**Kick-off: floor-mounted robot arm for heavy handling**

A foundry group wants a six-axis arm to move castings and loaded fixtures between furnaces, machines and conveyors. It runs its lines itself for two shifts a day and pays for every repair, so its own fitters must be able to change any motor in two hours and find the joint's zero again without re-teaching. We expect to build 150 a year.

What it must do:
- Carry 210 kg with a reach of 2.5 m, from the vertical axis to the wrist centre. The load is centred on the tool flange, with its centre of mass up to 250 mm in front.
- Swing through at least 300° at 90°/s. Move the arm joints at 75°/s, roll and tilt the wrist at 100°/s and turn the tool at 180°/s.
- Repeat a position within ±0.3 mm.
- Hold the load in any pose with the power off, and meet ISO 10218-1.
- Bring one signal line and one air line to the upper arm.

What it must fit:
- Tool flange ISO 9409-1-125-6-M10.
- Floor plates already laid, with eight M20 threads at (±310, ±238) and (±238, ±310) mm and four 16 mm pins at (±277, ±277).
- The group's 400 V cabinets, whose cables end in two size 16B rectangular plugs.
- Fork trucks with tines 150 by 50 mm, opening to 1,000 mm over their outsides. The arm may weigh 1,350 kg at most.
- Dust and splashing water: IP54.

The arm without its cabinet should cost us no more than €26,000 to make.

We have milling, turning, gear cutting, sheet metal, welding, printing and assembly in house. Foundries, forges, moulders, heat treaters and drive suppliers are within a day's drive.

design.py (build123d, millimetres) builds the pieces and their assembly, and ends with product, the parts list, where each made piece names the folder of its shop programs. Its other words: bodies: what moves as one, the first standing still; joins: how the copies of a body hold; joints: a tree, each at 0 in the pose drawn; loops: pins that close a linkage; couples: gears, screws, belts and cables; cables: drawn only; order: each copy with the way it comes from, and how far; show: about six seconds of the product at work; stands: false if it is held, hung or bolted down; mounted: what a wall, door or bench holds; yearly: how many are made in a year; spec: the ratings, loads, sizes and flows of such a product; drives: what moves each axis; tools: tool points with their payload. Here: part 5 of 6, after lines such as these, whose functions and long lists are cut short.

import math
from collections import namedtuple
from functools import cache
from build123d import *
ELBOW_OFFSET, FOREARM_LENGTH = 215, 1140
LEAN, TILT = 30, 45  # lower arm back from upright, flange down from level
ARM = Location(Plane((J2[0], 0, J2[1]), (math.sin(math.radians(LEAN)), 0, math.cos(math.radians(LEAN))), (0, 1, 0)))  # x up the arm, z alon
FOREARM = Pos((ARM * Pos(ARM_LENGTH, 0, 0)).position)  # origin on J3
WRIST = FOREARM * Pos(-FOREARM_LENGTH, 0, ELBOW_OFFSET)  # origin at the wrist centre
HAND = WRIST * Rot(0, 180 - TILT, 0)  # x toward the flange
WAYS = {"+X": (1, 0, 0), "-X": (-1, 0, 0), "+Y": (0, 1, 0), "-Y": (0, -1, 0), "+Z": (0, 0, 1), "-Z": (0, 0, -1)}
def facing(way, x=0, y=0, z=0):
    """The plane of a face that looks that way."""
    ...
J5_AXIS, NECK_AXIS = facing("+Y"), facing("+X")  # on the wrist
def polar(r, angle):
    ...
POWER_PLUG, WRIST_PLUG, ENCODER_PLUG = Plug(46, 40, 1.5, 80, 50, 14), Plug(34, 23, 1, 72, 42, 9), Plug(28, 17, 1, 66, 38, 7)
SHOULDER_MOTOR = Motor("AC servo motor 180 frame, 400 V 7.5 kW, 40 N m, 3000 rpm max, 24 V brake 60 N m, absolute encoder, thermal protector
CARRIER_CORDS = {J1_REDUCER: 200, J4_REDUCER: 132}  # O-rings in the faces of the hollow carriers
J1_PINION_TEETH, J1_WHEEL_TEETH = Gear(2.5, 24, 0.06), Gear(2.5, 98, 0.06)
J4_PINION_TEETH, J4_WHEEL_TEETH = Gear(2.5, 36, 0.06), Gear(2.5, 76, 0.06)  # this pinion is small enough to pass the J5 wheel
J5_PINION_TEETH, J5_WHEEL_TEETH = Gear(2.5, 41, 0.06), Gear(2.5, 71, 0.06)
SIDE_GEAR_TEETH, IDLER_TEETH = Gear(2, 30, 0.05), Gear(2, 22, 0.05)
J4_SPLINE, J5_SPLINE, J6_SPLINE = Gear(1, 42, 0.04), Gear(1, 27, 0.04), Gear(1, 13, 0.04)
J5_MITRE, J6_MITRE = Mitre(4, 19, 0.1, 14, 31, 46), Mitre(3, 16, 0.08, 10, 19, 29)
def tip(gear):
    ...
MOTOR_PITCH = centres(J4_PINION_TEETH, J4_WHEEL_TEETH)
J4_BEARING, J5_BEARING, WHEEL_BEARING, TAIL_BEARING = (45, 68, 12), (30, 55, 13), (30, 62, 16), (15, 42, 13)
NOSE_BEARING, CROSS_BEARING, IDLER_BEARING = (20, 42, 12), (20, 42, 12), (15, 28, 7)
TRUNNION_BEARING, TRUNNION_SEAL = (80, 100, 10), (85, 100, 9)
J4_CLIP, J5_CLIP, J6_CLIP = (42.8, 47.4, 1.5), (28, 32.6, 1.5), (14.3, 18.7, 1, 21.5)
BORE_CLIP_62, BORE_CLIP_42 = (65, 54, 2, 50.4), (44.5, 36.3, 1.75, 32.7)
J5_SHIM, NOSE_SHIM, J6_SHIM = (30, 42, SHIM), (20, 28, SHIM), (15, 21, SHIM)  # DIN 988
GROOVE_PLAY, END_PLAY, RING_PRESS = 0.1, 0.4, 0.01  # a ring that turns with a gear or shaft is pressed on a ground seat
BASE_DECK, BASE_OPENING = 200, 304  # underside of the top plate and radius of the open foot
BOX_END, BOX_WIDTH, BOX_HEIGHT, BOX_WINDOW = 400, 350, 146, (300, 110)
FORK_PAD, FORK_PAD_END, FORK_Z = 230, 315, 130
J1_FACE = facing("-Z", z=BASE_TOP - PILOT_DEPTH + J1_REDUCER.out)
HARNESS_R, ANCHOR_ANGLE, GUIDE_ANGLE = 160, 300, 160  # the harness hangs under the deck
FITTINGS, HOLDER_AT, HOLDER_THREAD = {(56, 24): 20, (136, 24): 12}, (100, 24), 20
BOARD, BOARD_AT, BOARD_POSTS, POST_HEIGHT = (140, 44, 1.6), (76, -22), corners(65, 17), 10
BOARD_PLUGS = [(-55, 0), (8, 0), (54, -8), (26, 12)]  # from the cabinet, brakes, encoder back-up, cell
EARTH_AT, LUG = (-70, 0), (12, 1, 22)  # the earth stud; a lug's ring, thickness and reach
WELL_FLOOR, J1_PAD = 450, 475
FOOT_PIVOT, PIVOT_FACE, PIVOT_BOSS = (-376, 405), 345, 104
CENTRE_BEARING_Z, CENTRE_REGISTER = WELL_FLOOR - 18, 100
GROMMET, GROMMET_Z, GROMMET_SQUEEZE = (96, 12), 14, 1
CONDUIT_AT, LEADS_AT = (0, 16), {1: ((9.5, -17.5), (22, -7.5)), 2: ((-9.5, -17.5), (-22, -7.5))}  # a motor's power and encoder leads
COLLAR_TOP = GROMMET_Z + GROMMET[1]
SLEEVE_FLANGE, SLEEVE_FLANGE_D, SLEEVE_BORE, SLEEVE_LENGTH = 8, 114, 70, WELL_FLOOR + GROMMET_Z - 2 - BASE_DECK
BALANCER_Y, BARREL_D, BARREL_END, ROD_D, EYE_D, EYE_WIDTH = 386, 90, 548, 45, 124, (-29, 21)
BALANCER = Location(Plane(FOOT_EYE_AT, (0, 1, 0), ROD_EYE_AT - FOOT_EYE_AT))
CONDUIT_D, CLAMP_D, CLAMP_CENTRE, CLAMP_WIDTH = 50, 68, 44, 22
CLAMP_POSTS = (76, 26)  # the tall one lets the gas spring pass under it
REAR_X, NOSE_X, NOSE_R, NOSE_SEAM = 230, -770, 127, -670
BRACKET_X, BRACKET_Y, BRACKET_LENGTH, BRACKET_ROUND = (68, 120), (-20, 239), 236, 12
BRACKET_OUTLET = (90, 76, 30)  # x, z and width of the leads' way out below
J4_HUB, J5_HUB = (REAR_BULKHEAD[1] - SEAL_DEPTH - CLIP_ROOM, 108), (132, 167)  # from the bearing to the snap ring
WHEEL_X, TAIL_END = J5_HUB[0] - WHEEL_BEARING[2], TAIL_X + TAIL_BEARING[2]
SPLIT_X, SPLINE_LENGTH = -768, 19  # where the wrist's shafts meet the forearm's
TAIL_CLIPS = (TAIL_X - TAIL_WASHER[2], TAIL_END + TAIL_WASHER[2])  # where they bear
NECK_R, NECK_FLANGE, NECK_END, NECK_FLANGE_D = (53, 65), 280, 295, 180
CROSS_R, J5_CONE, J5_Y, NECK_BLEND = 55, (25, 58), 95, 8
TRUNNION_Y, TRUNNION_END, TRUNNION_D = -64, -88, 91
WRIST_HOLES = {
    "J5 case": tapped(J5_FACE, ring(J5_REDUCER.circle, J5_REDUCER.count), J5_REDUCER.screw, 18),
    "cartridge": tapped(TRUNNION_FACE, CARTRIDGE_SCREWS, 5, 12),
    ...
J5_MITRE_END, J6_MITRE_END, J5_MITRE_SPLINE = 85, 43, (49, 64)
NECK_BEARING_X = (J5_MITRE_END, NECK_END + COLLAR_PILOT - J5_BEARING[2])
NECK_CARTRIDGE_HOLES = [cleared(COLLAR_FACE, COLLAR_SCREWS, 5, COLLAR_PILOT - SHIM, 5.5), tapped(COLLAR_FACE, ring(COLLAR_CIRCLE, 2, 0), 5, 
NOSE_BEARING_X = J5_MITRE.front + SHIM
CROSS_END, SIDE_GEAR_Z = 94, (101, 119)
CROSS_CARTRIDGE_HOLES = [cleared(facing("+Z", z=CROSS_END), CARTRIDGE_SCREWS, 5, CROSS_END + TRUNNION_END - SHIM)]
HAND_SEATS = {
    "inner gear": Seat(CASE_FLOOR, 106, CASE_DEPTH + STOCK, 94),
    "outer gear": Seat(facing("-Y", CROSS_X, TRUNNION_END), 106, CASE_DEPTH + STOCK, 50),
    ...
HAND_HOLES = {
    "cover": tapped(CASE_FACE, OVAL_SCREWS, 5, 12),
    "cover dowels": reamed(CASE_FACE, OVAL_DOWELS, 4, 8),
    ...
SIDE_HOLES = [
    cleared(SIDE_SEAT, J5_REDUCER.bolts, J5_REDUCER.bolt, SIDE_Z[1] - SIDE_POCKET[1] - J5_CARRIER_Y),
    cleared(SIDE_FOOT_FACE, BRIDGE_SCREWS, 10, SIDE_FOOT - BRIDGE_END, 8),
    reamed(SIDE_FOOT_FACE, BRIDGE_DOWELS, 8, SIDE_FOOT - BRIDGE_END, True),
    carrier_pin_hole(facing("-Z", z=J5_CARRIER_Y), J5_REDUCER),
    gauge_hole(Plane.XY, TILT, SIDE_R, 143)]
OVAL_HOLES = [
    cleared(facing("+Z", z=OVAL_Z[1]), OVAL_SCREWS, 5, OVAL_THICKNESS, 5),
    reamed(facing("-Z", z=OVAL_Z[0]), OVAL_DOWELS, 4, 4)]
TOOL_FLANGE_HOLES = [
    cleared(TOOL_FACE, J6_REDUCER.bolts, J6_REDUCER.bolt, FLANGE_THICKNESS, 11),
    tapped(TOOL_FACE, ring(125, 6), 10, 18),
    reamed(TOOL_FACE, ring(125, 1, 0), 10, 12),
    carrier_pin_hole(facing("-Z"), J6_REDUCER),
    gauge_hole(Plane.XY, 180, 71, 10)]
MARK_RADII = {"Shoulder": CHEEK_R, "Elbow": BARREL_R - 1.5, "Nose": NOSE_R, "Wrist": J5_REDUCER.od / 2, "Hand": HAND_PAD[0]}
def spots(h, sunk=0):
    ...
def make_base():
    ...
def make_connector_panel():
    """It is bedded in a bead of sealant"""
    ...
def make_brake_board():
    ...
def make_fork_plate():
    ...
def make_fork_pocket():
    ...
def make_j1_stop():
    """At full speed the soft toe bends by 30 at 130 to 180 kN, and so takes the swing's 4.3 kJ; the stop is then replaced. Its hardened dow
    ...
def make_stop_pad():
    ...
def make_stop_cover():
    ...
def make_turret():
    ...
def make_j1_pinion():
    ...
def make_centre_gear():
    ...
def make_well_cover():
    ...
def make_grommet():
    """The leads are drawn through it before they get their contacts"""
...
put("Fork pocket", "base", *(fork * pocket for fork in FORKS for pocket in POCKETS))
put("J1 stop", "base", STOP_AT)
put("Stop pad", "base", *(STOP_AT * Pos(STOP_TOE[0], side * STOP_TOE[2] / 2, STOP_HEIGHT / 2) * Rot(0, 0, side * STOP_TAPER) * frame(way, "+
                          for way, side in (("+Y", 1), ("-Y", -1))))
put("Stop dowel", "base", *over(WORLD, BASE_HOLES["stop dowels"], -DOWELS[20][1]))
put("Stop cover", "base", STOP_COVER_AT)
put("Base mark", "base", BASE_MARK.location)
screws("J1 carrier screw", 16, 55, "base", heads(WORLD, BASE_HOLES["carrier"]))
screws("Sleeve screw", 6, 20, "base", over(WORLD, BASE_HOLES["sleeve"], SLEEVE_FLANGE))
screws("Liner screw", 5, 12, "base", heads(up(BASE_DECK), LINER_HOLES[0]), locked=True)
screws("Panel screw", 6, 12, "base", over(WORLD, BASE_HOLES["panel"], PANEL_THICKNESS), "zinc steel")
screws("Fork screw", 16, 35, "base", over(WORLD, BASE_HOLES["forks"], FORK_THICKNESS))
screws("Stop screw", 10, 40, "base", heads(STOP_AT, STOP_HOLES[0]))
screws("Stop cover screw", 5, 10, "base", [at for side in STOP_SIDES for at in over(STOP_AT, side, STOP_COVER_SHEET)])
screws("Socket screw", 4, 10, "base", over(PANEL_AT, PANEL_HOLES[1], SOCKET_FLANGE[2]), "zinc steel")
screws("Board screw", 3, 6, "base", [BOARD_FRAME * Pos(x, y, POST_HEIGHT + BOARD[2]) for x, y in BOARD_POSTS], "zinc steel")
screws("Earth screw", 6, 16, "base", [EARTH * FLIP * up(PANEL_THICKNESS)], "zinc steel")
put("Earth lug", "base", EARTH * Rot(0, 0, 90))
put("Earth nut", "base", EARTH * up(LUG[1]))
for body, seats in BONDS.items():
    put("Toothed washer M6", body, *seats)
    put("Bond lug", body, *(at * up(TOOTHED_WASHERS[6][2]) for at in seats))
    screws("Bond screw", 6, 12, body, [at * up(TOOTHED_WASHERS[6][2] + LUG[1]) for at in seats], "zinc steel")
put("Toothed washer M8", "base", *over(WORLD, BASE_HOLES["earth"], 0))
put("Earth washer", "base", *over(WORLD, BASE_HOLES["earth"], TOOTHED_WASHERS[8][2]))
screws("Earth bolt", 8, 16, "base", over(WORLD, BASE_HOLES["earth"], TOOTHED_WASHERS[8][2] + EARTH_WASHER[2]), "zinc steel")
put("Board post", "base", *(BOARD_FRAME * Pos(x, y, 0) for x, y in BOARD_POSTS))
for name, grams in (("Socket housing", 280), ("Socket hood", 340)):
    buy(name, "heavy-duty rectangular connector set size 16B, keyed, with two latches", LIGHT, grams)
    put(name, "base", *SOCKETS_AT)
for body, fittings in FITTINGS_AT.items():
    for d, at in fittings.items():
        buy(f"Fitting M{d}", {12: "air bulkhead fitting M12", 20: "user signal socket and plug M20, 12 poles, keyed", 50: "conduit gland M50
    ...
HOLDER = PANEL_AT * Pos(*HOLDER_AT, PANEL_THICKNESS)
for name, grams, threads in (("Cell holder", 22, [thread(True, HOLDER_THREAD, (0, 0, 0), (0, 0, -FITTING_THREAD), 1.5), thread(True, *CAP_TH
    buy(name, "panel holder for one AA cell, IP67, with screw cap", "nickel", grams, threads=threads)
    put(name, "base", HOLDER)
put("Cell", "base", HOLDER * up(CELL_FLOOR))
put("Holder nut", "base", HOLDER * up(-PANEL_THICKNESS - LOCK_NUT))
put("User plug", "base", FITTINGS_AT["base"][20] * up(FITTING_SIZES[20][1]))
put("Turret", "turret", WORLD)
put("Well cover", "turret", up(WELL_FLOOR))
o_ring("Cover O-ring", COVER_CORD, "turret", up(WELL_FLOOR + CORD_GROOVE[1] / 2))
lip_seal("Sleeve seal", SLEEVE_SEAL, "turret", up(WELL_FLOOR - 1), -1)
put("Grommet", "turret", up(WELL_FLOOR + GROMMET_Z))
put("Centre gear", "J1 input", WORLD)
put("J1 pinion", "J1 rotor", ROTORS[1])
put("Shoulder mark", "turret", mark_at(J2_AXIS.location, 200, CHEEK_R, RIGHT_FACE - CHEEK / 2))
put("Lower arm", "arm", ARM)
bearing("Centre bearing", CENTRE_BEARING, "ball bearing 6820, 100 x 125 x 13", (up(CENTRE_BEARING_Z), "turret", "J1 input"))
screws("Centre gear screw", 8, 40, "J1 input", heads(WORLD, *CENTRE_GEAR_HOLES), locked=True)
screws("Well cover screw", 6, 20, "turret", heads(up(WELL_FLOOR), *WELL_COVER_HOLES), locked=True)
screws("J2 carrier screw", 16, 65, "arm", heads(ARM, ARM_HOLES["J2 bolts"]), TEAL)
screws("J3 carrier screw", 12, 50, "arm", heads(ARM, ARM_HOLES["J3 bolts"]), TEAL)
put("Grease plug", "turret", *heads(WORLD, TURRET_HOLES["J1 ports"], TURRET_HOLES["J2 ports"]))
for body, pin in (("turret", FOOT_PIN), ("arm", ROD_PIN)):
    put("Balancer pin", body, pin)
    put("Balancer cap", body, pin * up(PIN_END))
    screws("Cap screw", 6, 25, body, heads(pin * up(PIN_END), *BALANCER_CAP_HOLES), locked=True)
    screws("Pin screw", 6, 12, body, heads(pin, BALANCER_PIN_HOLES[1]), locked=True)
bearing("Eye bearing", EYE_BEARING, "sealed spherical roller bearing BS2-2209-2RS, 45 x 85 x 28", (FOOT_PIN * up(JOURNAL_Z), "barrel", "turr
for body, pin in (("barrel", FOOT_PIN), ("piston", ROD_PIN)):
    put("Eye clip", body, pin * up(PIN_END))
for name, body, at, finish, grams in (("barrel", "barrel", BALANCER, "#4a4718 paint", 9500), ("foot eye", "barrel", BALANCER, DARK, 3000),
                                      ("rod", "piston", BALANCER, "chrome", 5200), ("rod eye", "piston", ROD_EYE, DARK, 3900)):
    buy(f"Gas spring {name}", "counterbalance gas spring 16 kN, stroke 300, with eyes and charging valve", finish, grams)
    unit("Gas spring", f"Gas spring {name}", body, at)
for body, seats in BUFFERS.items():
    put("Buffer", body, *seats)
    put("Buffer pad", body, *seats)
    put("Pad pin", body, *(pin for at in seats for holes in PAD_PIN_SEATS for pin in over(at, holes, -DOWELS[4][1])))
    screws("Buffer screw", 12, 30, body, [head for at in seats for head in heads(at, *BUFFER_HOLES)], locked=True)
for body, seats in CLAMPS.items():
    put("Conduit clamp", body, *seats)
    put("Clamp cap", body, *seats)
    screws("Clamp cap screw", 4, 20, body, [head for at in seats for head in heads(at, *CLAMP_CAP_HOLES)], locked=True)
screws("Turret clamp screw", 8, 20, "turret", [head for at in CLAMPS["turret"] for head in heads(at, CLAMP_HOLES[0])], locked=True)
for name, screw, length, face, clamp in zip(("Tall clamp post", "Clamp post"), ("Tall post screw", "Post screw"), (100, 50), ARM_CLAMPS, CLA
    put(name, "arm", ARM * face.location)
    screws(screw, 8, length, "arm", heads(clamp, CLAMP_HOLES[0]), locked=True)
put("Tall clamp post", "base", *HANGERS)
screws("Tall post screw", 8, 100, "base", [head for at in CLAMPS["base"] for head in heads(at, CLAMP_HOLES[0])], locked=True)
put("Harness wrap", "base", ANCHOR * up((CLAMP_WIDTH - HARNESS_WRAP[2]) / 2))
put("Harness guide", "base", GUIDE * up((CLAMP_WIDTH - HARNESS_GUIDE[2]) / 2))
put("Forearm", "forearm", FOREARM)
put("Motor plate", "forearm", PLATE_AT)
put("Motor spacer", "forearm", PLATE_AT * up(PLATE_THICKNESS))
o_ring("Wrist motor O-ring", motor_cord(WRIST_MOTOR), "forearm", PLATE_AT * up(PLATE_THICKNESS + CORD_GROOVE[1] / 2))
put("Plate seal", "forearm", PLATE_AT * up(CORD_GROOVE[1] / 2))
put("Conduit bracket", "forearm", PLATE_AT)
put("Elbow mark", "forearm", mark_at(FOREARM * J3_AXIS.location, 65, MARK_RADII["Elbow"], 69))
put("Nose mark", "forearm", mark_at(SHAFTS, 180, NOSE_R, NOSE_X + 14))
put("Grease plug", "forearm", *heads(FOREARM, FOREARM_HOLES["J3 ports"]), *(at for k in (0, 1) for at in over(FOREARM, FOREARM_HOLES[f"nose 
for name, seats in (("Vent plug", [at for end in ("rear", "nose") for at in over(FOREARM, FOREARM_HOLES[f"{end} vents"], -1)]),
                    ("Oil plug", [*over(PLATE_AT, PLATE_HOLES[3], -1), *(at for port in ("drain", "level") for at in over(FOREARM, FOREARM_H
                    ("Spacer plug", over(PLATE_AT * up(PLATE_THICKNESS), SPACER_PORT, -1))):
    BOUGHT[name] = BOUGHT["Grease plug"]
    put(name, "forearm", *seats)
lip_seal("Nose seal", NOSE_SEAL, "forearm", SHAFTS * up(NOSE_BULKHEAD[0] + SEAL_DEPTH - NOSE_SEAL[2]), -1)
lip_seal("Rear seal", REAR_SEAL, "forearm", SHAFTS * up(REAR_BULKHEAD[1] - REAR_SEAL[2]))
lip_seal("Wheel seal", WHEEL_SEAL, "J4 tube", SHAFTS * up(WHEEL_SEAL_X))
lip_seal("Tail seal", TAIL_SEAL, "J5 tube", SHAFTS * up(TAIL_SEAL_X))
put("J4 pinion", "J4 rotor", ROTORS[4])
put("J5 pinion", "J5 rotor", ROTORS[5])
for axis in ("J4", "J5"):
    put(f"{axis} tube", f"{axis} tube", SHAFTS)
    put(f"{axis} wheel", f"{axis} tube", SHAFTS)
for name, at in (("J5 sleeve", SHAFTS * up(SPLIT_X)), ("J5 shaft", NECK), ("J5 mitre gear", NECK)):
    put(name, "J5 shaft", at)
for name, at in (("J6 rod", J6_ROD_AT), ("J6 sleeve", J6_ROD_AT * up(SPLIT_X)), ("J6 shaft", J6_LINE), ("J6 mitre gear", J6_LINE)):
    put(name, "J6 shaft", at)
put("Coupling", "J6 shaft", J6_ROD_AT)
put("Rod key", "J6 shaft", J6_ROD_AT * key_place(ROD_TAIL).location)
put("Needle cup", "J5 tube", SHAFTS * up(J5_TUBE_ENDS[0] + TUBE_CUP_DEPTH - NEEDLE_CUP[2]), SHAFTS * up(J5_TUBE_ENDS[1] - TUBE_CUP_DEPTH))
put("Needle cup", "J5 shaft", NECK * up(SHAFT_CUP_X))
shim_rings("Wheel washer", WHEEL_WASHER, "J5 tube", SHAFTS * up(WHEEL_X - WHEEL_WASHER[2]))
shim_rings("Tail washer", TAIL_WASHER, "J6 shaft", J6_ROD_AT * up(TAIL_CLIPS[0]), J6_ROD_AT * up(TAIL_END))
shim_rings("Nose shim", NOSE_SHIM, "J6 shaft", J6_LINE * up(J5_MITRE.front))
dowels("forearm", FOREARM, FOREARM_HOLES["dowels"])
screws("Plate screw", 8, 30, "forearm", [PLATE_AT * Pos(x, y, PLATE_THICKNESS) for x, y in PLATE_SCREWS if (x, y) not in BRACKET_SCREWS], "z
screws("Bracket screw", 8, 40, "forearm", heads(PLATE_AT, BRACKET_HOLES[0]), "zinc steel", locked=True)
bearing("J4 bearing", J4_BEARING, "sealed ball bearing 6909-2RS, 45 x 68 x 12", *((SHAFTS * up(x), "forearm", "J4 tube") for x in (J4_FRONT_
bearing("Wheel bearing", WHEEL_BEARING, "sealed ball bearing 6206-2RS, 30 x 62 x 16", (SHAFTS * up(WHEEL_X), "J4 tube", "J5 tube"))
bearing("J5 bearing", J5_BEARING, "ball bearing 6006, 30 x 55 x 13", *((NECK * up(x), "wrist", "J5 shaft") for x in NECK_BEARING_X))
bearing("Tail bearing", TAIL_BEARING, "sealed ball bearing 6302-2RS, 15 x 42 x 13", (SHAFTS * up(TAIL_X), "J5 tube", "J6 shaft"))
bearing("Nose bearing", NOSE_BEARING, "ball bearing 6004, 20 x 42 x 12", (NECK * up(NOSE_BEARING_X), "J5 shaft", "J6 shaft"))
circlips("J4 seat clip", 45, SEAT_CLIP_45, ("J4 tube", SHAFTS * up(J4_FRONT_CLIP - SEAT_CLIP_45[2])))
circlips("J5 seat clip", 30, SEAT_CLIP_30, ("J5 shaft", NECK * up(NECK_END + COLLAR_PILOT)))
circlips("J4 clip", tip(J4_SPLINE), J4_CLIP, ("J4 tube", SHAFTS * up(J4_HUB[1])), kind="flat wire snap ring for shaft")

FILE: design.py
circlips("J5 clip", tip(J5_SPLINE), J5_CLIP, ("J5 tube", SHAFTS * up(J5_HUB[1])),
         *((body, at * up(J5_MITRE_SPLINE[0] - J5_CLIP[2] - play)) for body, at, play in (("J5 shaft", NECK, 0), ("J5 input", J5_INPUT_AT, END_PLAY))), kind="flat wire snap ring for shaft")
circlips("Tail clip", TAIL_BEARING[0], J6_CLIP, *(("J6 shaft", J6_ROD_AT * up(x)) for x in (TAIL_CLIPS[0] - J6_CLIP[2], TAIL_CLIPS[1])))
circlips("Wheel bore clip", WHEEL_BEARING[1], BORE_CLIP_62, ("J4 tube", SHAFTS * up(J5_HUB[0])), kind="circlip DIN 472")
circlips("Tail bore clip", TAIL_BEARING[1], BORE_CLIP_42, ("J5 tube", SHAFTS * up(TAIL_END)), kind="circlip DIN 472")

# ---------------------------------------------------------------- wrist and hand
CROSSES = (("inner cross", "side gear", INNER_CROSS, "wrist", TRUNNION), ("outer cross", "outer cross", OUTER_CROSS, "hand", OUTER_CROSS))
put("Wrist body", "wrist", WRIST)
put("Neck cartridge", "wrist", NECK)
put("Neck shim", "wrist", NECK * up(NECK_END))
screws("Neck screw", 5, 16, "wrist", heads(NECK, NECK_CARTRIDGE_HOLES[0]), locked=True)
put("Wrist mark", "wrist", mark_at(WRIST * J5_AXIS.location, 180, MARK_RADII["Wrist"], J5_Y - 12))
put("Grease plug", "wrist", *(at for name in ("port", "vent") for at in over(WRIST, WRIST_HOLES[name], -1)))
put("J5 mitre gear", "J5 input", J5_INPUT_AT)
shim_rings("J5 shim", J5_SHIM, "J5 input", J5_INPUT_AT * up(J5_MITRE_END))
put("Tilting housing", "hand", HAND)
put("Side plate", "hand", SIDE_AT)
put("Oval cover", "hand", INNER_CROSS)
put("Idler axle", "hand", IDLER_AT)
put("Hand mark", "hand", mark_at(HAND * NECK_AXIS.location, 250, MARK_RADII["Hand"], 162))
put("Grease plug", "hand", *(at for name in ("port", "vent") for at in over(HAND, HAND_HOLES[name], -1)))
put("Idler gear", "idler", IDLER_AT * half_pitch(IDLER_TEETH))
put("Tool flange", "flange", FLANGE_AT)
for body, gear_body, at, holder, seat in CROSSES:
    put("Cross shaft", body, at)
    put("J6 mitre gear", body, at)
    put("Side gear", gear_body, at)
    put("Cross cartridge", holder, seat)
    put("Cross shim", holder, seat * up(-TRUNNION_END))
    screws("Cartridge screw", 5, 16, holder, heads(seat, *CROSS_CARTRIDGE_HOLES))
    bearing("Cross bearing", CROSS_BEARING, "ball bearing 6004, 20 x 42 x 12", *((at * up(z - CROSS_BEARING[2]), holder, on) for z, on in ((J6_MITRE_END, body), (CROSS_END, gear_body))))
put("J6 mitre gear", "J6 input", J6_INPUT_AT)
shim_rings("J6 shim", J6_SHIM, "J6 input", J6_INPUT_AT * up(J6_MITRE_END))
circlips("J6 clip", tip(J6_SPLINE), J6_CLIP, *((body, at * up(J6_MITRE.front - J6_CLIP[2] - END_PLAY * (body == "J6 input"))) for body, at in PLACES["J6 mitre gear"]),
         *((body, at * up(SIDE_GEAR_Z[1])) for body, at in PLACES["Cross shaft"]))
bearing("Idler bearing", IDLER_BEARING, "ball bearing 6902, 15 x 28 x 7", *((IDLER_AT * up(z), "idler", "hand") for z in (SIDE_GEAR_Z[0], SIDE_GEAR_Z[1] - IDLER_BEARING[2])))
bearing("Trunnion bearing", TRUNNION_BEARING, "ball bearing 6816, 80 x 100 x 10", (TRUNNION * up(-TRUNNION_END - TRUNNION_BEARING[2]), "hand", "wrist"))
lip_seal("Trunnion seal", TRUNNION_SEAL, "hand", TRUNNION * up(-TRUNNION_END - HAND_SEATS["trunnion"].height))
dowels("hand", HAND, HAND_HOLES["side dowels"])
dowels("hand", HAND, HAND_HOLES["cover dowels"])
screws("J4 carrier screw", 8, 30, "wrist", [WRIST * spot * FLIP for spot in spots(WRIST_HOLES["neck"], NECK_END - NECK_FLANGE)], TEAL)
screws("J5 carrier screw", 10, 30, "hand", heads(SIDE_AT, SIDE_HOLES[0]), TEAL)
screws("Side plate screw", 10, 25, "hand", heads(SIDE_AT, SIDE_HOLES[1]), TEAL)
screws("Oval cover screw", 5, 12, "hand", heads(INNER_CROSS, OVAL_HOLES[0]), TEAL)
screws("J6 carrier screw", 8, 30, "flange", heads(FLANGE_AT, TOOL_FLANGE_HOLES[0]))


# ================================================================ parts list, joints, cables and order
MADE = {
    ("ductile iron", TEAL): ["Base", "Turret", "Lower arm", "Wrist body", "Tilting housing"],
    ("aluminium A356", TEAL): ["Forearm"],
    ("mild steel S235", TEAL): ["Connector panel", "Stop cover", "Clamp post", "Tall clamp post"],
    ("structural steel S355", DARK): ["Fork plate", "Fork pocket", "J1 stop"],
    ("steel C45", DARK): ["Balancer cap"],
    ("steel C45", "steel"): ["Cable sleeve", "Neck cartridge", "Cross cartridge"],
    ("alloy steel 42CrMo4", "steel"): ["J4 tube", "J5 tube", "J6 rod", "J5 shaft", "J6 shaft", "Cross shaft", "J5 sleeve", "J6 sleeve", "Idler axle",
                                       "Centre gear", "J1 pinion", "J4 pinion", "J5 pinion", "J4 wheel", "J5 wheel", "Side gear", "Idler gear", "Shaft washer M12", "Shaft washer M8"],
    ("alloy steel 42CrMo4", "blackened steel"): ["Balancer pin", "Tool flange", "Buffer"],
    ("case-hardening steel 16MnCr5", "steel"): ["J5 mitre gear", "J6 mitre gear"],
    ("aluminium 6061-T6", TEAL): ["Conduit bracket", "Oval cover"],
    ("aluminium 7075-T6", TEAL): ["Side plate"],
    ("aluminium 6061-T6", DARK): ["Motor plate", "Motor spacer", "Conduit clamp", "Clamp cap"],
    ("aluminium 6061-T6", "#6f7075 paint"): ["Well cover"],
    ("aluminium 5052-H32", "#c8281e paint"): ["Base mark", "Shoulder mark", "Elbow mark", "Nose mark", "Wrist mark", "Hand mark"],
    ("PA6", "#e6dcb4 plastic"): ["Buffer pad"],
    ("acetal (POM)", "black plastic"): ["Sleeve liner"],
    ("stainless steel 304", "steel"): ["Neck shim", "Cross shim"],
    ("rubber NBR", "black rubber"): ["Grommet", "Stop pad"],
    ("FR4", "green plastic"): ["Brake board"],
}
PIECES = {name: {"folder": name.lower().replace(" ", "_"), "material": material, "finish": finish} for (material, finish), names in MADE.items() for name in names}
BODY_NAMES = ["base", *sorted({body for seats in PLACES.values() for body, _ in seats} - {"base"})]


def point(at, x=0, y=0, z=0):
    return [round(v, 3) for v in (at * Pos(x, y, z)).position]


def way(at, axis="+Z"):
    return [round(v, 5) + 0 for v in (at * Pos(*WAYS[axis])).position - at.position]


def hinge(name, on, moves, at, span=None):
    others = {f"J{j}": 0 for j in DRIVES if f"J{j}" != name}  # the controller holds them
    return {"name": name, "type": "hinge", "on": on, "moves": moves, "at": point(at), "axis": way(at), **({"range": span, "after": others} if span else {})}


# The ranges are the controller's. Beyond them the turret's dog meets the J1 stop's pads at 171 degrees, and the buffers meet at -115 and 50 on J2, -47 and 174 on J3.
JOINTS = [
    hinge("J1", "base", "turret", up(J1_FACE.origin.Z), [-170, 170]),
    hinge("J2", "turret", "arm", DRIVES[2].case * up(60), [-80 - LEAN, 55 - LEAN]),
    hinge("J3", "arm", "forearm", DRIVES[3].case * up(40), [-45, 140]),
    hinge("J4", "forearm", "wrist", SHAFTS * up(NOSE_X), [-360, 360]),
    hinge("J5", "wrist", "hand", DRIVES[5].case, [TILT - 115, TILT + 115]),
    hinge("J6", "hand", "flange", DRIVES[6].case, [-360, 360]),
    hinge("J1 input", "turret", "J1 input", up(CENTRE_BEARING_Z)),
    *(hinge(DRIVES[j].rotor, DRIVES[j].body, DRIVES[j].rotor, ROTORS[j]) for j in range(1, 6)),
    hinge("J4 tube", "forearm", "J4 tube", SHAFTS * up(J4_HUB[0])),
    hinge("J5 tube", "forearm", "J5 tube", SHAFTS * up(J5_HUB[0])),
    hinge("J5 shaft", "wrist", "J5 shaft", NECK * up(NECK_BEARING_X[0])),
    hinge("J5 input", "wrist", "J5 input", J5_INPUT_AT * up(J5_Y)),
    hinge("J6 shaft", "wrist", "J6 shaft", J6_LINE * up(NOSE_BEARING_X)),
    hinge("inner cross", "wrist", "inner cross", INNER_CROSS * up(J6_MITRE_END)),
    hinge("side gear", "hand", "side gear", INNER_CROSS * up(CROSS_END)),
    hinge("idler", "hand", "idler", IDLER_AT * up(SIDE_GEAR_Z[0])),
    hinge("outer cross", "hand", "outer cross", OUTER_CROSS * up(CROSS_END)),
    hinge("J6 input", "hand", "J6 input", DRIVES[6].case),
    hinge("barrel", "turret", "barrel", FOOT_PIN * up(BALANCER_Y - PIVOT_FACE)),
    {"name": "piston", "type": "slide", "on": "barrel", "moves": "piston", "at": point(BALANCER, z=BARREL_END), "axis": way(BALANCER), "range": list(ROD_TRAVEL)},
]


def reduced(j, follower, sense):
    return {"follows": follower, "drive": f"J{j}", "ratio": sense * DRIVES[j].reducer.ratio, "between": [f"J{j} reducer input-1", f"J{j} reducer carrier-1"], "unit": True}


def geared(follower, driver, ratio, gear, mate):
    return {"follows": follower, "drive": driver, "ratio": ratio, "between": [copies(gear, follower)[0], copies(mate, driver)[0]]}


J1_STAGE, J4_STAGE, J5_STAGE = (wheel.teeth / pinion.teeth for wheel, pinion in ((J1_WHEEL_TEETH, J1_PINION_TEETH), (J4_WHEEL_TEETH, J4_PINION_TEETH), (J5_WHEEL_TEETH, J5_PINION_TEETH)))
SIDE_STAGE = SIDE_GEAR_TEETH.teeth / IDLER_TEETH.teeth
COUPLES = [
    reduced(1, "J1 input", -1), geared("J1 rotor", "J1 input", J1_STAGE, "J1 pinion", "Centre gear"),
    reduced(2, "J2 rotor", 1), reduced(3, "J3 rotor", -1),
    reduced(4, "J4 tube", 1), geared("J4 rotor", "J4 tube", J4_STAGE, "J4 pinion", "J4 wheel"),
    reduced(5, "J5 input", 1), geared("J5 shaft", "J5 input", -1, "J5 mitre gear", "J5 mitre gear"), geared("J5 rotor", "J5 tube", J5_STAGE, "J5 pinion", "J5 wheel"),
    reduced(6, "J6 input", 1), geared("outer cross", "J6 input", -1, "J6 mitre gear", "J6 mitre gear"), geared("idler", "outer cross", -SIDE_STAGE, "Idler gear", "Side gear"),
    geared("side gear", "idler", -1 / SIDE_STAGE, "Side gear", "Idler gear"), geared("J6 shaft", "inner cross", -1, "J6 mitre gear", "J6 mitre gear"),
]
LOOPS = [{"between": ["piston", "arm"], "at": point(ROD_EYE), "axis": way(ARM)},
         {"between": ["J5 tube", "J5 shaft"], "at": point(SHAFTS, J5_SPLINE.teeth / 2, 0, SPLIT_X + SPLINE_LENGTH / 2), "axis": way(SHAFTS)},
         {"between": ["inner cross", "side gear"], "at": point(INNER_CROSS, J6_SPLINE.teeth / 2, 0, SIDE_GEAR_Z[0]), "axis": way(INNER_CROSS)}]
SHOW = [
    (1.5, 60, -75, 55, 0, -25, 0), (1, 60, -40, 50, 0, 45, 90), (2, -110, -40, 50, 180, 90, -180), (1.8, 0, 0, 0, 0, 0, 0)]
# Rated is the reducer's figure, which motor and ratio reach at about 75% efficiency; peak takes 2.2 to 2.5 times the motor's rated torque.
RATINGS = {1: (4400, 11000, 100), 2: (6000, 15000, 85), 3: (4900, 12250, 90), 4: (1225, 3000, 120), 5: (1225, 3000, 120), 6: (700, 1750, 200)}  # rated and peak N m, degrees a second


def pairs(name, how, *mates):
    """Joins each copy of that piece to its mate."""
    return [[copy, mate if mate[-1].isdigit() and "-" in mate else f"{mate}-1", how] for copy, mate in zip(copies(name), mates, strict=True)]


SEATED = {  # bearing: the housings of its outer rings, the shafts of its inner rings
    "Centre": (["Turret"], ["Centre gear"]),
    "Eye": (["Gas spring foot eye", "Gas spring rod eye"], copies("Balancer pin")),
    "J4": (["Forearm"] * 2, ["J4 tube"] * 2),
    "Wheel": (["J4 wheel"], ["J5 tube"]),
    "J5": (["Neck cartridge"] * 2, ["J5 shaft"] * 2),
    "Tail": (["J5 wheel"], ["J6 rod"]),
    "Cross": (sorted(copies("Cross cartridge") * 2), ["J6 mitre gear-2", "Side gear-1", "J6 mitre gear-3", "Side gear-2"]),
    "Idler": (["Idler gear"] * 2,),  # its inner rings are a sliding fit, captive between the axle's head and the cover's boss
    "Trunnion": (["Tilting housing"], ["Wrist body"]),
}

JOINS = [
    *(join for name, mates in SEATED.items() for half, seats in zip(("outer", "inner"), mates) for join in pairs(f"{name} bearing {half} ring", "press", *seats)),
    *pairs("Fork pocket", "weld", *sorted(copies("Fork plate") * 2)),
    *([f"{mark} mark-1", f"{housing}-1", "glue"] for mark, housing in (("Base", "Base"), ("Shoulder", "Turret"), ("Elbow", "Forearm"), ("Nose", "Forearm"), ("Wrist", "Wrist body"), ("Hand", "Tilting housing"))),
    *pairs("Main motor key", "press", *copies("Shoulder motor rotor"), "Elbow motor rotor"),
    *pairs("Wrist motor key", "press", *copies("Wrist motor rotor")),
    *(join for seal, seat in (("Sleeve", "Well cover"), ("Nose", "Forearm"), ("Rear", "Forearm"), ("Wheel", "J4 wheel"), ("Tail", "J5 wheel"), ("Trunnion", "Tilting housing"))
      for join in pairs(f"{seal} seal", "press", seat)),
    *pairs("Grommet", "press", "Well cover"),
    *pairs("Stop dowel", "press", "Base", "Base"),
    *pairs("Stop pad", "glue", "J1 stop", "J1 stop"),
    *pairs("Clocking pin", "press", *(f"J{j} reducer {part}" for j in DRIVES for part in ("case", "carrier"))),
    *pairs("Balancer pin", "press", "Turret", "Lower arm"),
    *(join for pin in ("Dowel", "Diamond pin") for join in (*pairs(f"{pin} 8", "press", "Forearm", "Tilting housing"), *pairs(f"{pin} 4", "press", "Tilting housing"))),
    *pairs("Needle cup", "press", "J5 tube", "J5 tube", "J5 shaft"),
    *pairs("Rod key", "press", "J6 rod"),
    *pairs("Pad pin", "press", *sorted(copies("Buffer") * 2)),
    *pairs("Harness wrap", "clamp", copies("Conduit clamp", "base")[0]),
    *pairs("J4 wheel", "press", "J4 tube"),
    *pairs("J5 wheel", "press", "J5 tube"),
    ["J5 mitre gear-1", "J5 shaft-1", "press"],
    # The nose bearing is pressed on its gear at the bench. Its outer ring and the J5 reducer's gear are bonded with retaining compound; the mesh thrusts both onto their shoulders.
    *pairs("Nose bearing inner ring", "press", "J6 mitre gear"),
    *pairs("Nose bearing outer ring", "glue", "J5 mitre gear"),
    ["J5 mitre gear-2", "J5 reducer input-1", "glue"],
    *pairs("J6 mitre gear", "glue", "J6 shaft", *copies("Cross shaft"), "J6 reducer input"),
    ["Side gear-2", "Cross shaft-2", "glue"],
    *([clip, shaft, "snap"] for clip, shaft in (("J5 clip-3", "J5 reducer input-1"), ("J6 clip-4", "J6 reducer input-1"), ("J6 clip-5", "Cross shaft-1"))),
    *pairs("J5 sleeve", "glue", "J5 shaft"),
    *pairs("J6 sleeve", "glue", "J6 shaft"),
    *pairs("Idler axle", "press", "Oval cover"),
    *pairs("Coupling", "clamp", "J6 rod"),
    *pairs("Coupling", "clamp", "Wrist motor rotor-3"),
]


# ---------------------------------------------------------------- order of assembly
def step(what, at, axis="+Z", travel=80):
    """Puts those copies, or that group, in from that side of a frame."""
    return {"put": [what] if isinstance(what, str) else list(what), "from": way(at, axis), "travel": travel}


def fit(name, *numbers, axis="+Z", travel=80):
    """Steps that put copies in along their own axes; those that come the same way share a step."""
    sides = {}
    for k, at in enumerate(places(name), 1):
        if k in numbers or not numbers:
            sides.setdefault(tuple(way(at, axis)), []).append(f"{name}-{k}")
    return [{"put": names, "from": list(side), "travel": travel} for side, names in sides.items()]


def sideways(name, lift, middle):
    """Screws that come in toward an axis before they go down their holes."""
    seats = [(at, Vector(*list((middle.inverse() * at).position)[:2]).normalized() * 400) for at in places(name)]
    return [{"put": [copy], "path": [[lift * v for v in way(at)], point(Location((0, 0, 0), middle.orientation), *out)]} for copy, (at, out) in zip(copies(name), seats)]


def span(name, body):
    return [k for k, (on, _) in enumerate(PLACES[name], 1) if on == body]


def first(*names):
    return {"put": list(names)}


def rings(name, k, axis, travel=60):
    return step([f"{name} bearing {half} ring-{k}" for half in ("outer", "inner")], places(f"{name} bearing outer ring")[k - 1], axis, travel)


def group(name, steps, at, axis="+Z", travel=300):
    return [{"group": name, "steps": steps}, step(f"@{name}", at, axis, travel)]


def motor_steps(j, *on_shaft):
    size, k = ("Wrist", j - 3) if j > 3 else ("Main", j)
    steps = [first(*UNITS[f"J{j} motor"]), *fit(f"{size} motor O-ring", k, travel=90), *fit(f"{size} motor key", k, travel=20), *on_shaft]
    return [*group(f"J{j} motor", steps, DRIVES[j].at, "-Z", 480), *fit(f"J{j} motor screw", travel=400), *fit(PLUGS[DRIVES[j].motor.plug][0], k, travel=20), *fit("Encoder plug", j, travel=20)]


def pinion_steps(j, size, k):
    return [*fit(f"J{j} pinion", travel=120), *fit(f"Shaft washer M{size}", k), *fit(f"Shaft screw M{size}", k)]


def reducer_steps(j, *on_input):
    steps = [first(*UNITS[f"J{j} reducer"]), *fit(f"J{j} reducer O-ring", axis="-Z"), *fit("Clocking pin", 2 * j - 1, 2 * j, travel=20), *on_input]
    steps += fit(f"J{j} carrier O-ring", travel=20) if DRIVES[j].reducer in CARRIER_CORDS else []
    return [*group(f"J{j} reducer", steps, DRIVES[j].case), *fit(f"J{j} case screw")]


def buffer_steps(body):
    padded = [group(f"buffer {k}", [first(f"Buffer-{k}"), *fit("Buffer pad", k), *fit("Pad pin", 2 * k - 1, 2 * k, travel=20)], places("Buffer")[k - 1], travel=80) for k in span("Buffer", body)]
    return [*(s for steps in padded for s in steps), *fit("Buffer screw", *span("Buffer screw", body))]


def bond_steps(body):
    return [s for name in ("Toothed washer M6", "Bond lug", "Bond screw") for s in fit(name, *span(name, body), travel=30)]


def pin_steps(body):
    return [*fit("Balancer pin", *span("Balancer pin", body)), *fit("Pin screw", *span("Pin screw", body))]


def cartridge_steps(k):
    """A cross shaft in its cartridge, then its side gear."""
    steps = [first(f"Cross cartridge-{k}"), rings("Cross", 2 * k - 1, "-Z"), rings("Cross", 2 * k, "+Z"), *fit("J6 mitre gear", k + 1, axis="-Z"),
             *fit("Cross shaft", k, travel=120), *fit("J6 clip", k + 1, axis="-Z", travel=15)]
    return [*fit("Cross shim", k), *group(f"cross shaft {k}", steps, INNER_CROSS, travel=150), *fit("Cartridge screw", *range(4 * k - 3, 4 * k + 1)), *fit("Side gear", k), *fit("J6 clip", k + 4, travel=15)]


def fitting_steps(body):
    return [s for d in FITTINGS_AT[body] for s in (*fit(f"Fitting M{d}", *span(f"Fitting M{d}", body), travel=30), *fit(f"Lock nut M{d}", *span(f"Lock nut M{d}", body), axis="-Z", travel=15))]


TURRET_STEPS = [
    first("Turret-1"), *pin_steps("turret"), *fit("Shoulder mark", travel=10),
    *reducer_steps(1, *fit("Centre gear"), *fit("Centre gear screw"), rings("Centre", 1, "+Z")),
    {"group": "well cover", "steps": [first("Well cover-1"), *fit("Sleeve seal", travel=20), *fit("Cover O-ring", axis="-Z", travel=20), *fit("Grommet", travel=20)]}, {"put": ["@well cover"], "path": [[0, 0, 60], [60, 0, 0], [0, 0, 450]]}, *fit("Well cover screw"),
    *fit("Grease plug", *span("Grease plug", "turret")), *buffer_steps("turret"), *fit("Conduit clamp", 1, 2, axis="+Y"), *fit("Turret clamp screw")]
ARM_STEPS = [first("Lower arm-1"), *pin_steps("arm"), *buffer_steps("arm"), *bond_steps("arm"), *fit("Clamp post"), *fit("Tall clamp post", 1), *fit("Conduit clamp", 3, 4, axis="+Y"),
             *fit("Post screw", travel=120), *fit("Tall post screw", 1, travel=160)]
HARNESS_STEPS = [
    *fit("Sleeve liner", axis="-Z", travel=480), *fit("Liner screw"), *bond_steps("base"), *fit("Tall clamp post", 2, 3, travel=130),
    *fit("Conduit clamp", 5, 6, axis="+Y"), *fit("Tall post screw", 2, 3, travel=160), *fit("Harness wrap", axis="+Y"), *fit("Harness guide", axis="+Y")]
FOREARM_STEPS = [
    first("Forearm-1"), *fit("Nose mark", travel=10), *fit("Elbow mark", travel=10), *fit("Dowel 8", 1), *fit("Diamond pin 8", 1), *fit("Vent plug", travel=170),
    *group("J4 tube", [first("J4 tube-1"), rings("J4", 2, "+Z")], SHAFTS, travel=1000), rings("J4", 1, "-Z", 120), *fit("J4 seat clip", axis="-Z", travel=120),
    *fit("Nose seal", travel=120), *fit("Rear seal", travel=170), *fit("J4 wheel", travel=170), *fit("J4 clip", travel=130),
    *group("J5 tube", [first("J5 tube-1"), *fit("Needle cup", 1, axis="-Z", travel=170), *fit("Needle cup", 2, travel=170), *fit("Wheel washer"), rings("Wheel", 1, "+Z")], SHAFTS, travel=1020),
    *fit("Wheel bore clip", travel=100), *fit("Wheel seal", travel=100), *fit("J5 wheel", travel=100), *fit("J5 clip", 1),
    *group("J6 rod", [first("J6 rod-1"), *fit("Tail clip", 1), *fit("Tail washer", 1), rings("Tail", 1, "+Z"), *fit("Tail washer", 2), *fit("Tail clip", 2)], SHAFTS, travel=1020),
    *fit("Tail bore clip"), *fit("Tail seal"), *fit("Rod key", travel=20), *fit("Coupling"),
    *group("motor plate", [first("Motor plate-1"), *fit("Plate seal", axis="-Z", travel=20)], PLATE_AT, travel=80), *fit("Plate screw"), *fit("Grease plug", *span("Grease plug", "forearm")), *fit("Oil plug"),
    *group("conduit bracket", [first("Conduit bracket-1"), *fitting_steps("forearm")], PLATE_AT), *fit("Bracket screw", travel=45),
    *group("motor spacer", [first("Motor spacer-1"), *fit("Wrist motor O-ring", 4, axis="-Z", travel=20)], PLATE_AT, travel=80),
    *motor_steps(5, *pinion_steps(5, 8, 2)), *motor_steps(6), *fit("Spacer plug"), *motor_steps(4, *pinion_steps(4, 8, 1)),
    *reducer_steps(4), *reducer_steps(3), *motor_steps(3), *fit("Shaft screw M12", 3, travel=150), *fit("Carrier cap", 2), *buffer_steps("forearm")]
NECK_STEPS = [
    first("Neck cartridge-1"), rings("J5", 1, "-Z"), *fit("J5 shaft", travel=300), rings("J5", 2, "+Z", 100), *fit("J5 seat clip"),
    *fit("J5 mitre gear", 1, axis="-Z"), *fit("J5 clip", 2, axis="-Z", travel=30),
    *group("J6 mitre", [first("J6 mitre gear-1"), *fit("Nose shim", travel=20), rings("Nose", 1, "+Z")], NECK, "-Z", 80),
    *fit("J6 shaft", travel=380), *fit("J6 clip", 1, axis="-Z", travel=15), *fit("Needle cup", 3)]
WRIST_STEPS = [
    first("Wrist body-1"), *fit("Wrist mark", travel=10), *fit("Grease plug", *span("Grease plug", "wrist")), *fit("Neck shim"), *group("neck", NECK_STEPS, NECK), *fit("Neck screw"),
    *reducer_steps(5, *fit("J5 shim", axis="-Z"), *fit("J5 mitre gear", 2, axis="-Z"), *fit("J5 clip", 3, axis="-Z", travel=30)),
    *group("tilting housing", [first("Tilting housing-1"), *fit("Hand mark", travel=10), *fit("Grease plug", *span("Grease plug", "hand")),
                               *fit("Dowel 8", 2), *fit("Diamond pin 8", 2), *fit("Dowel 4"), *fit("Diamond pin 4")], INNER_CROSS),
    *fit("Side plate"), *fit("J5 carrier screw"), *fit("Side plate screw"), *fit("Trunnion seal"), rings("Trunnion", 1, "+Z"), *cartridge_steps(1), *cartridge_steps(2),
    *group("oval cover", [first("Idler gear-1"), rings("Idler", 1, "-Z"), rings("Idler", 2, "+Z"), *fit("Idler axle", axis="-Z"), *fit("Oval cover")], INNER_CROSS), *fit("Oval cover screw"),
    *reducer_steps(6, *fit("J6 shim", axis="-Z"), *fit("J6 mitre gear", 4, axis="-Z"), *fit("J6 clip", 4, axis="-Z", travel=15)), *fit("Tool flange"), *fit("J6 carrier screw"),
    *fit("J6 sleeve"), *fit("J5 sleeve")]
PANEL_STEPS = [
    first("Connector panel-1"), *(step([f"Socket housing-{k}", f"Socket hood-{k}"], PANEL_AT) for k in (1, 2)), *fit("Socket screw", travel=150),
    *(step([f"Fitting M{d}-1", *["User plug-1"] * (d == 20)], PANEL_AT) for d in FITTINGS.values()), *fitting_steps("base")[1::2],
    *fit("Cell holder"), *fit("Holder nut", axis="-Z"), *fit("Cell"), *fit("Cell cap"), *fit("Earth screw", travel=150), *fit("Earth lug"), *fit("Earth nut"), *fit("Board post"), *fit("Brake board"), *fit("Board screw")]
ORDER = [
    first("Base-1"), *fit("Base mark", travel=10), *fit("Stop dowel"), *fit("Drain plug"), *fit("Toothed washer M8"), *fit("Earth washer"), *fit("Earth bolt"),
    *group("turret", TURRET_STEPS, WORLD), *fit("J1 carrier screw", travel=220),
    *group("cable sleeve", [first("Cable sleeve-1"), *fit("Sleeve O-ring", travel=280)], WORLD, "-Z", 480), *fit("Sleeve screw", travel=220), *HARNESS_STEPS,
    *motor_steps(1, *pinion_steps(1, 12, 1)), *reducer_steps(2), *motor_steps(2), *fit("Shaft screw M12", 2, travel=200), *fit("Carrier cap", 1),
    *group("lower arm", ARM_STEPS, ARM), *fit("J2 carrier screw", travel=160),
    *group("forearm", FOREARM_STEPS, ARM, "-Z"), *fit("J3 carrier screw", travel=160),
    *group("wrist", WRIST_STEPS, NECK, "-Z"), *sideways("J4 carrier screw", 40, NECK),
    *group("gas spring", [first(*UNITS["Gas spring"]), rings("Eye", 1, "+Z"), rings("Eye", 2, "+Z"), *fit("Eye clip", travel=20)], ARM, travel=100), *fit("Balancer cap"), *fit("Cap screw"),
    *group("connector panel", PANEL_STEPS, PANEL_AT, travel=100), *fit("Panel screw"), *fit("Clamp cap", axis="+Y"), *fit("Clamp cap screw"),
    {"group": "stop", "steps": [first("J1 stop-1"), *fit("Stop pad", travel=10)]}, {"put": ["@stop"], "path": [[0, 0, 32], [150, 0, 0]]}, *fit("Stop screw"), *fit("Stop cover", travel=40), *fit("Stop cover screw", travel=30),
    *(s for k, fork in enumerate(FORKS, 1) for s in group(f"fork bracket {k}", [first(f"Fork plate-{k}"), *fit("Fork pocket", 2 * k - 1, 2 * k)], fork, "-Y")), *({"put": copies("Fork screw")[5 * k:5 * k + 5], "path": [[0, 0, 40], point(fork, y=-400, z=-FORK_Z)]} for k, fork in enumerate(FORKS)),
]

# ---------------------------------------------------------------- cables
# The cabinet holds the six drives, the 24 V supply and the two-channel stop circuit, which cuts the drives and drops the brakes.
# Motor rail: 400 V three-phase from the drives, fused in the cabinet, by the left socket (40 poles of 16 A, and earth); one orange lead to each motor.
#   J1 and J2: 19 A lasting, 47 A peak. J3: 16 and 39 A. They have three poles a phase (48 A), leads of 4 mm2 and M40 plugs.
#   J4 to J6: 6 and 14 A. They have one pole a phase, leads of 1 mm2 and M23 plugs.
# Brake rail: 24 V, 6 A in all, by the right socket (72 poles of 10 A) to the brake board. Each brake has its own feed and relay in the cabinet, so that one axis can be freed alone.
#   The board gives each a fuse and a 33 V clamp, which lets it close at once; it goes on as a pair in its motor's orange lead.
# Encoder rail: 5 V, 0.2 A each, data and the winding's thermal protector from the drives, by the right socket; one green lead to each motor.
# Back-up rail: 3.6 V, with a 0 V of its own, from the cell in the panel's holder to the six encoders, in the green leads. A capacitor on the board bridges a change of cell.
# Earth: the left socket's two contacts end on the panel's stud and on a screw under the base's deck. From a second screw there a core runs in the harness to the lower arm.
#   Each orange lead earths its motor and the casting under it. The cell's own earth lead goes under the M8 bolt on the foot.
# User lines: one signal cable and one air hose from the panel to the forearm's bracket. They share the conduit with the leads of J3 to J6.
# The leads are laid up as one bundle of 43. It is clamped under the deck, slides in a guide, and rises through the liner to the turret's grommet, which grips it.
#   Those 1,340 take J1's 170 degrees, at 127 degrees a metre; all leads are torsion cable rated for 180. The sockets' inserts pass back through the panel when it comes off.
# The conduit begins in the turret's grommet. Its loop at the shoulder is longer than the widest span between its clamps
ORANGE, GREEN = "#e07d14 plastic", "#1f8f2c plastic"


def cable(d, finish, *stations):
    """A station is (body, point) or (body, point, direction); without a direction it runs on evenly."""
    points, through = [Vector(s[1]) for s in stations], []
    for k, station in enumerate(stations):
        legs = [(b - a).normalized() for a, b in zip(points[max(k - 1, 0):k + 1], points[max(k, 1):k + 2])]
        direction = Vector(station[2]) if len(station) > 2 else sum(legs, Vector())
        through.append([station[0], [round(v, 2) for v in points[k]], [round(v, 3) + 0 for v in direction.normalized()]])
    return {"d": d, "finish": finish, "through": through}


def on_turret(*points):
    return [("turret", p) for p in points]


def on_forearm(*stations):
    return [("forearm", point(FOREARM, *s[:3]), *s[3:]) for s in stations]


def into_plug(j, plug):
    at = plug_at(j, plug)
    return DRIVES[j].body, point(at, plug.tail, 0, plug.reach), way(at, "-X")


def in_clamp(body, k):
    return body, point(CLAMPS[body][k], z=CLAMP_WIDTH / 2), way(CLAMPS[body][k])


def bundle_way():
    """Planes across the bundle, from where its leads gather to the liner's mouth; z runs along it, and they don't twist."""
    on_circle = [((*polar(HARNESS_R, angle), BASE_DECK - CLAMP_POSTS[0] - CLAMP_CENTRE), polar(1, angle - 90)) for angle in (GUIDE_ANGLE, (GUIDE_ANGLE + ANCHOR_ANGLE) / 2, ANCHOR_ANGLE)]
    planes = [facing("+Z", z=BASE_DECK - SLEEVE_FLANGE)]
    for at, along in (*HARNESS_LOOP, *on_circle, HARNESS_BOW):
        last, along = planes[-1], Vector(along).normalized()
        planes.append(Plane(at, last.x_dir.rotate(Axis((0, 0, 0), last.z_dir.cross(along)), last.z_dir.get_angle(along)), along))
    return planes[::-1]


HARNESS_LOOP, HARNESS_BOW = [((116, 55, 60), (-0.5, -0.8, 0.23)), ((72, 220, 47), (0.94, -0.5, 0))], ((160, -105, 80), (-1, -0.25, 0))
BUNDLE_WAY = bundle_way()


def through_base(start, packed, at_grommet, top):
    """From those stations to its place in the bundle, along that, and up the liner to its place in the grommet."""
    return [*(("base", *station) for station in start), *(("base", plane.from_local_coords(packed), plane.z_dir) for plane in BUNDLE_WAY), ("turret", (*at_grommet, top), WAYS["+Z"])]


def from_socket(k, y, z, packed, at_grommet, top=WELL_FLOOR + COLLAR_TOP):
    return through_base([(point(SOCKETS_AT[k], y, z, -SOCKET_DEPTH), WAYS["-X"])], packed, at_grommet, top)


def behind(body, d):
    return point(FITTINGS_AT[body][d], z=-FITTING_THREAD)


def user_line(d, finish, packed, x, z):
    """Its ends: in the base as far as the conduit, and from the conduit's gland to the bracket's fitting."""
    end = behind("forearm", d)
    start = point(FOREARM, GLAND_X + x, BRACKET_X[1] - FITTING_THREAD, GLAND_Z + z)
    bend = ((start[0] + end[0]) / 2, BRACKET_X[0] + 6, (start[2] + end[2]) / 2)
    return [cable(8, finish, *through_base([(behind("base", d), WAYS["-X"])], packed, (x, CONDUIT_AT[1] + z), CONDUIT_START)), cable(8, finish, ("forearm", start, WAYS["-Y"]), ("forearm", bend), ("forearm", end, WAYS["+Y"]))]


def lug_end(lug, axis="-X"):
    return point(lug, LUG[2], 0, 3), way(lug, axis)


def earth_leads():
    """Socket to panel, socket to base, and base to lower arm, which leaves the conduit beside its lug."""
    to_panel, to_base = (Vector(point(SOCKETS_AT[0], 10, z, -SOCKET_DEPTH)) for z in (-34, 34))
    (end, inward), (first_lug, second_lug, arm_lug) = map(Vector, lug_end(places("Earth lug")[0])), places("Bond lug")
    runs = [[("base", to_panel, WAYS["-X"]), ("base", (BOX_END - 65, (to_panel.Y + end.Y) / 2, to_panel.Z - 14)), ("base", end - 20 * inward - (22, 0, 0), WAYS["+X"]), ("base", end, inward)],
            [("base", to_base, WAYS["-X"]), ("base", (200, -85, 125)), ("base", *lug_end(first_lug))],
            through_base([lug_end(second_lug, "+X"), ((195, -8, 170),), ((228, -55, 118),)], (-2.5, 18.5), (-2.5, CONDUIT_AT[1] + 9.5), CONDUIT_START),
            [("arm", point(arm_lug, 70, -8, 62), way(arm_lug, "-Z")), ("arm", *lug_end(arm_lug))]]
    return [cable(5, "#b5c21e plastic", *run) for run in runs]


def board_lead(k, end):
    """From a plug on the board, in a bow, to the back of a socket or of the cell's holder."""
    start = Vector(point(BOARD_FRAME, *BOARD_PLUGS[k], POST_HEIGHT + BOARD[2] + 10))
    middle = (start + Vector(end)) / 2
    return cable(6 if k < 2 else 3, "grey plastic", ("base", start, WAYS["-X"]), ("base", (BOX_END - 80 - 8 * k, middle.Y, middle.Z)), ("base", end, WAYS["+X"]))


GLAND, CONDUIT_START = FITTINGS_AT["forearm"][CONDUIT_D], WELL_FLOOR + GROMMET_Z
GLAND_X, GLAND_Z = (FOREARM.inverse() * GLAND).position.X, (FOREARM.inverse() * GLAND).position.Z
OUTLET_X, UPPER_GAP, LOWER_GAP = REAR_X + BRACKET_OUTLET[1], ELBOW_OFFSET + MOTOR_PITCH / 2, ELBOW_OFFSET - MOTOR_PITCH / 2


def from_gland(x, z):
    return on_forearm((GLAND_X + x, BRACKET_X[1], GLAND_Z + z, WAYS["-Y"]), (GLAND_X + x, 78, GLAND_Z + z - 42, WAYS["-Z"]))


def down_outlet(x, y):
    return on_forearm(*((OUTLET_X + x, BRACKET_OUTLET[0] + y, ELBOW_OFFSET + z, WAYS["-Z"]) for z in (0, BRACKET_Y[0] - 4)))


def wrist_lead(j, plug, at_gland, x_in, *outlet):
    """Between two motors to a plug on their far side."""
    gap, end = LOWER_GAP if outlet else UPPER_GAP, into_plug(j, plug)
    x, y, _ = (FOREARM.inverse() * Pos(end[1])).position
    way_in = down_outlet(*outlet) if outlet else on_forearm((x_in, 80, gap + 32, WAYS["-Z"]))
    return cable(plug.lead, ORANGE if plug is WRIST_PLUG else GREEN, *from_gland(*at_gland), *way_in,
                 *on_forearm((x_in, 48, gap, WAYS["-Y"]), (x, y + 32, gap, WAYS["-Y"])), end)

CABLES = [
    cable(CONDUIT_D, "black rubber", *(("turret", (*CONDUIT_AT, z), WAYS["+Z"]) for z in (CONDUIT_START, WELL_FLOOR + COLLAR_TOP)),
          *on_turret((28, -40, 584), (109, -162, 587), (237, -195, 486)), in_clamp("turret", 0), in_clamp("turret", 1),
          *on_turret((287, 239, 411), (325, 547, 374)), ("arm", (222, 680, 510)), ("arm", (-13, 510, 812)), in_clamp("arm", 0), in_clamp("arm", 1),
          ("arm", (322, 436, 1570)), ("forearm", (444, 368, 1865)), ("forearm", point(GLAND, z=FITTING_SIZES[CONDUIT_D][1] + 20), WAYS["-Y"]), ("forearm", point(GLAND, z=6), WAYS["-Y"])),
    cable(23, ORANGE, *from_socket(0, 0, 0, (-8, 6), (-7, 11), CONDUIT_START)),
    cable(15, GREEN, *from_socket(1, 0, 0, (10.5, 2), (12, 9), CONDUIT_START)),
    *user_line(20, "grey plastic", (11, 13.5), 15, 4), *user_line(12, "blue plastic", (3.5, 17), 6, 7), *earth_leads(),
    cable(POWER_PLUG.lead, ORANGE, *from_socket(0, -6, 24, (7, -12.5), LEADS_AT[1][0]), *on_turret((19, -39, 524), (65, -92, 536), (178, -106, 513), (207, -142, 546), (168, -175, 617)), into_plug(1, POWER_PLUG)),
    cable(ENCODER_PLUG.lead, GREEN, *from_socket(1, 6, 20, (16.5, -7.5), LEADS_AT[1][1]), *on_turret((46, -63, 518), (99, -110, 494), (188, -108, 548), (200, -111, 680)), into_plug(1, ENCODER_PLUG)),
    cable(POWER_PLUG.lead, ORANGE, *from_socket(0, -6, -22, (-7, -12.5), LEADS_AT[2][0]), *on_turret((-16, -68, 567), (28, -134, 623), (21, -208, 587), (-166, -215, 500)), into_plug(2, POWER_PLUG)),
    cable(ENCODER_PLUG.lead, GREEN, *from_socket(1, -6, -20, (-16.5, -6.5), LEADS_AT[2][1]), *on_turret((-13, -75, 530), (55, -103, 560), (79, -152, 566), (38, -214, 550), (-156, -285, 525)), into_plug(2, ENCODER_PLUG)),
    cable(POWER_PLUG.lead, ORANGE, *from_gland(-8, -4), *down_outlet(-6, 4), *on_forearm((300, 90, 30), (280, 40, -30), (190, -40, -120), (110, -145, -170)), into_plug(3, POWER_PLUG)),
    cable(ENCODER_PLUG.lead, GREEN, *from_gland(-9, 7), *down_outlet(6, 7), *on_forearm((316, 90, 30), (296, 36, -26), (200, -60, -100), (100, -225, -124)), into_plug(3, ENCODER_PLUG)),
    wrist_lead(4, WRIST_PLUG, (7, 7), 328), wrist_lead(4, ENCODER_PLUG, (11, 0), 350), wrist_lead(6, WRIST_PLUG, (7, -7), 339), wrist_lead(6, ENCODER_PLUG, (0, 11), 360),
    wrist_lead(5, WRIST_PLUG, (0, -10), 310, -2, -8), wrist_lead(5, ENCODER_PLUG, (1, 0), 322, 8, -4),
    *(board_lead(k, point(SOCKETS_AT[socket], u, v, -SOCKET_DEPTH)) for k, (socket, u, v) in enumerate(((1, 10, -34), (0, -10, 34), (1, 10, 34)))),
    board_lead(3, point(HOLDER, z=CELL_FLOOR - 4)),
]

if __name__ == "__main__":
    assembly = Compound(children=[
        *[at * make_base() for at in places("Base")],  # Base
        *[at * make_cable_sleeve() for at in places("Cable sleeve")],  # Cable sleeve
        *[at * make_sleeve_liner() for at in places("Sleeve liner")],  # Sleeve liner
        *[at * make_connector_panel() for at in places("Connector panel")],  # Connector panel
        *[at * make_brake_board() for at in places("Brake board")],  # Brake board
        *[at * make_fork_plate() for at in places("Fork plate")],  # Fork plate
        *[at * make_fork_pocket() for at in places("Fork pocket")],  # Fork pocket
        *[at * make_j1_stop() for at in places("J1 stop")],  # J1 stop
        *[at * make_stop_pad() for at in places("Stop pad")],  # Stop pad
        *[at * make_stop_cover() for at in places("Stop cover")],  # Stop cover
        *[at * make_base_mark() for at in places("Base mark")],  # Base mark
        *[at * make_turret() for at in places("Turret")],  # Turret
        *[at * make_well_cover() for at in places("Well cover")],  # Well cover
        *[at * make_grommet() for at in places("Grommet")],  # Grommet
        *[at * make_centre_gear() for at in places("Centre gear")],  # Centre gear
        *[at * make_j1_pinion() for at in places("J1 pinion")],  # J1 pinion
        *[at * make_shoulder_mark() for at in places("Shoulder mark")],  # Shoulder mark
        *[at * make_lower_arm() for at in places("Lower arm")],  # Lower arm
        *[at * make_balancer_pin() for at in places("Balancer pin")],  # Balancer pin
        *[at * make_balancer_cap() for at in places("Balancer cap")],  # Balancer cap
        *[at * make_buffer() for at in places("Buffer")],  # Buffer
        *[at * make_buffer_pad() for at in places("Buffer pad")],  # Buffer pad
        *[at * make_conduit_clamp() for at in places("Conduit clamp")],  # Conduit clamp
        *[at * make_clamp_cap() for at in places("Clamp cap")],  # Clamp cap
        *[at * make_tall_clamp_post() for at in places("Tall clamp post")],  # Tall clamp post
        *[at * make_clamp_post() for at in places("Clamp post")],  # Clamp post
        *[at * make_forearm() for at in places("Forearm")],  # Forearm
        *[at * make_motor_plate() for at in places("Motor plate")],  # Motor plate
        *[at * make_motor_spacer() for at in places("Motor spacer")],  # Motor spacer
        *[at * make_conduit_bracket() for at in places("Conduit bracket")],  # Conduit bracket
        *[at * make_elbow_mark() for at in places("Elbow mark")],  # Elbow mark
        *[at * make_nose_mark() for at in places("Nose mark")],  # Nose mark
        *[at * make_j4_pinion() for at in places("J4 pinion")],  # J4 pinion
        *[at * make_j5_pinion() for at in places("J5 pinion")],  # J5 pinion
        *[at * make_j4_tube() for at in places("J4 tube")],  # J4 tube
        *[at * make_j4_wheel() for at in places("J4 wheel")],  # J4 wheel
        *[at * make_j5_tube() for at in places("J5 tube")],  # J5 tube
        *[at * make_j5_wheel() for at in places("J5 wheel")],  # J5 wheel
        *[at * make_j5_sleeve() for at in places("J5 sleeve")],  # J5 sleeve
        *[at * make_j5_shaft() for at in places("J5 shaft")],  # J5 shaft
        *[at * make_j5_mitre_gear() for at in places("J5 mitre gear")],  # J5 mitre gear
        *[at * make_j6_rod() for at in places("J6 rod")],  # J6 rod
        *[at * make_j6_sleeve() for at in places("J6 sleeve")],  # J6 sleeve
        *[at * make_j6_shaft() for at in places("J6 shaft")],  # J6 shaft
        *[at * make_j6_mitre_gear() for at in places("J6 mitre gear")],  # J6 mitre gear
        *[at * make_wrist_body() for at in places("Wrist body")],  # Wrist body
        *[at * make_neck_cartridge() for at in places("Neck cartridge")],  # Neck cartridge
        *[at * make_neck_shim() for at in places("Neck shim")],  # Neck shim
        *[at * make_wrist_mark() for at in places("Wrist mark")],  # Wrist mark
        *[at * make_tilting_housing() for at in places("Tilting housing")],  # Tilting housing
        *[at * make_side_plate() for at in places("Side plate")],  # Side plate
        *[at * make_oval_cover() for at in places("Oval cover")],  # Oval cover
        *[at * make_idler_axle() for at in places("Idler axle")],  # Idler axle
        *[at * make_hand_mark() for at in places("Hand mark")],  # Hand mark
        *[at * make_idler_gear() for at in places("Idler gear")],  # Idler gear
        *[at * make_tool_flange() for at in places("Tool flange")],  # Tool flange
        *[at * make_cross_shaft() for at in places("Cross shaft")],  # Cross shaft
        *[at * make_side_gear() for at in places("Side gear")],  # Side gear
        *[at * make_cross_cartridge() for at in places("Cross cartridge")],  # Cross cartridge
        *[at * make_cross_shim() for at in places("Cross shim")],  # Cross shim
        *[at * make_motor_frame(SHOULDER_MOTOR) for at in places("Shoulder motor frame")],  # Shoulder motor frame
        *[at * make_motor_shield(SHOULDER_MOTOR) for at in places("Shoulder motor rear shield")],  # Shoulder motor rear shield
        *[at * make_motor_stator(SHOULDER_MOTOR) for at in places("Shoulder motor stator")],  # Shoulder motor stator
        *[at * make_motor_brake(SHOULDER_MOTOR) for at in places("Shoulder motor brake")],  # Shoulder motor brake
        *[at * make_motor_encoder(SHOULDER_MOTOR) for at in places("Shoulder motor encoder")],  # Shoulder motor encoder
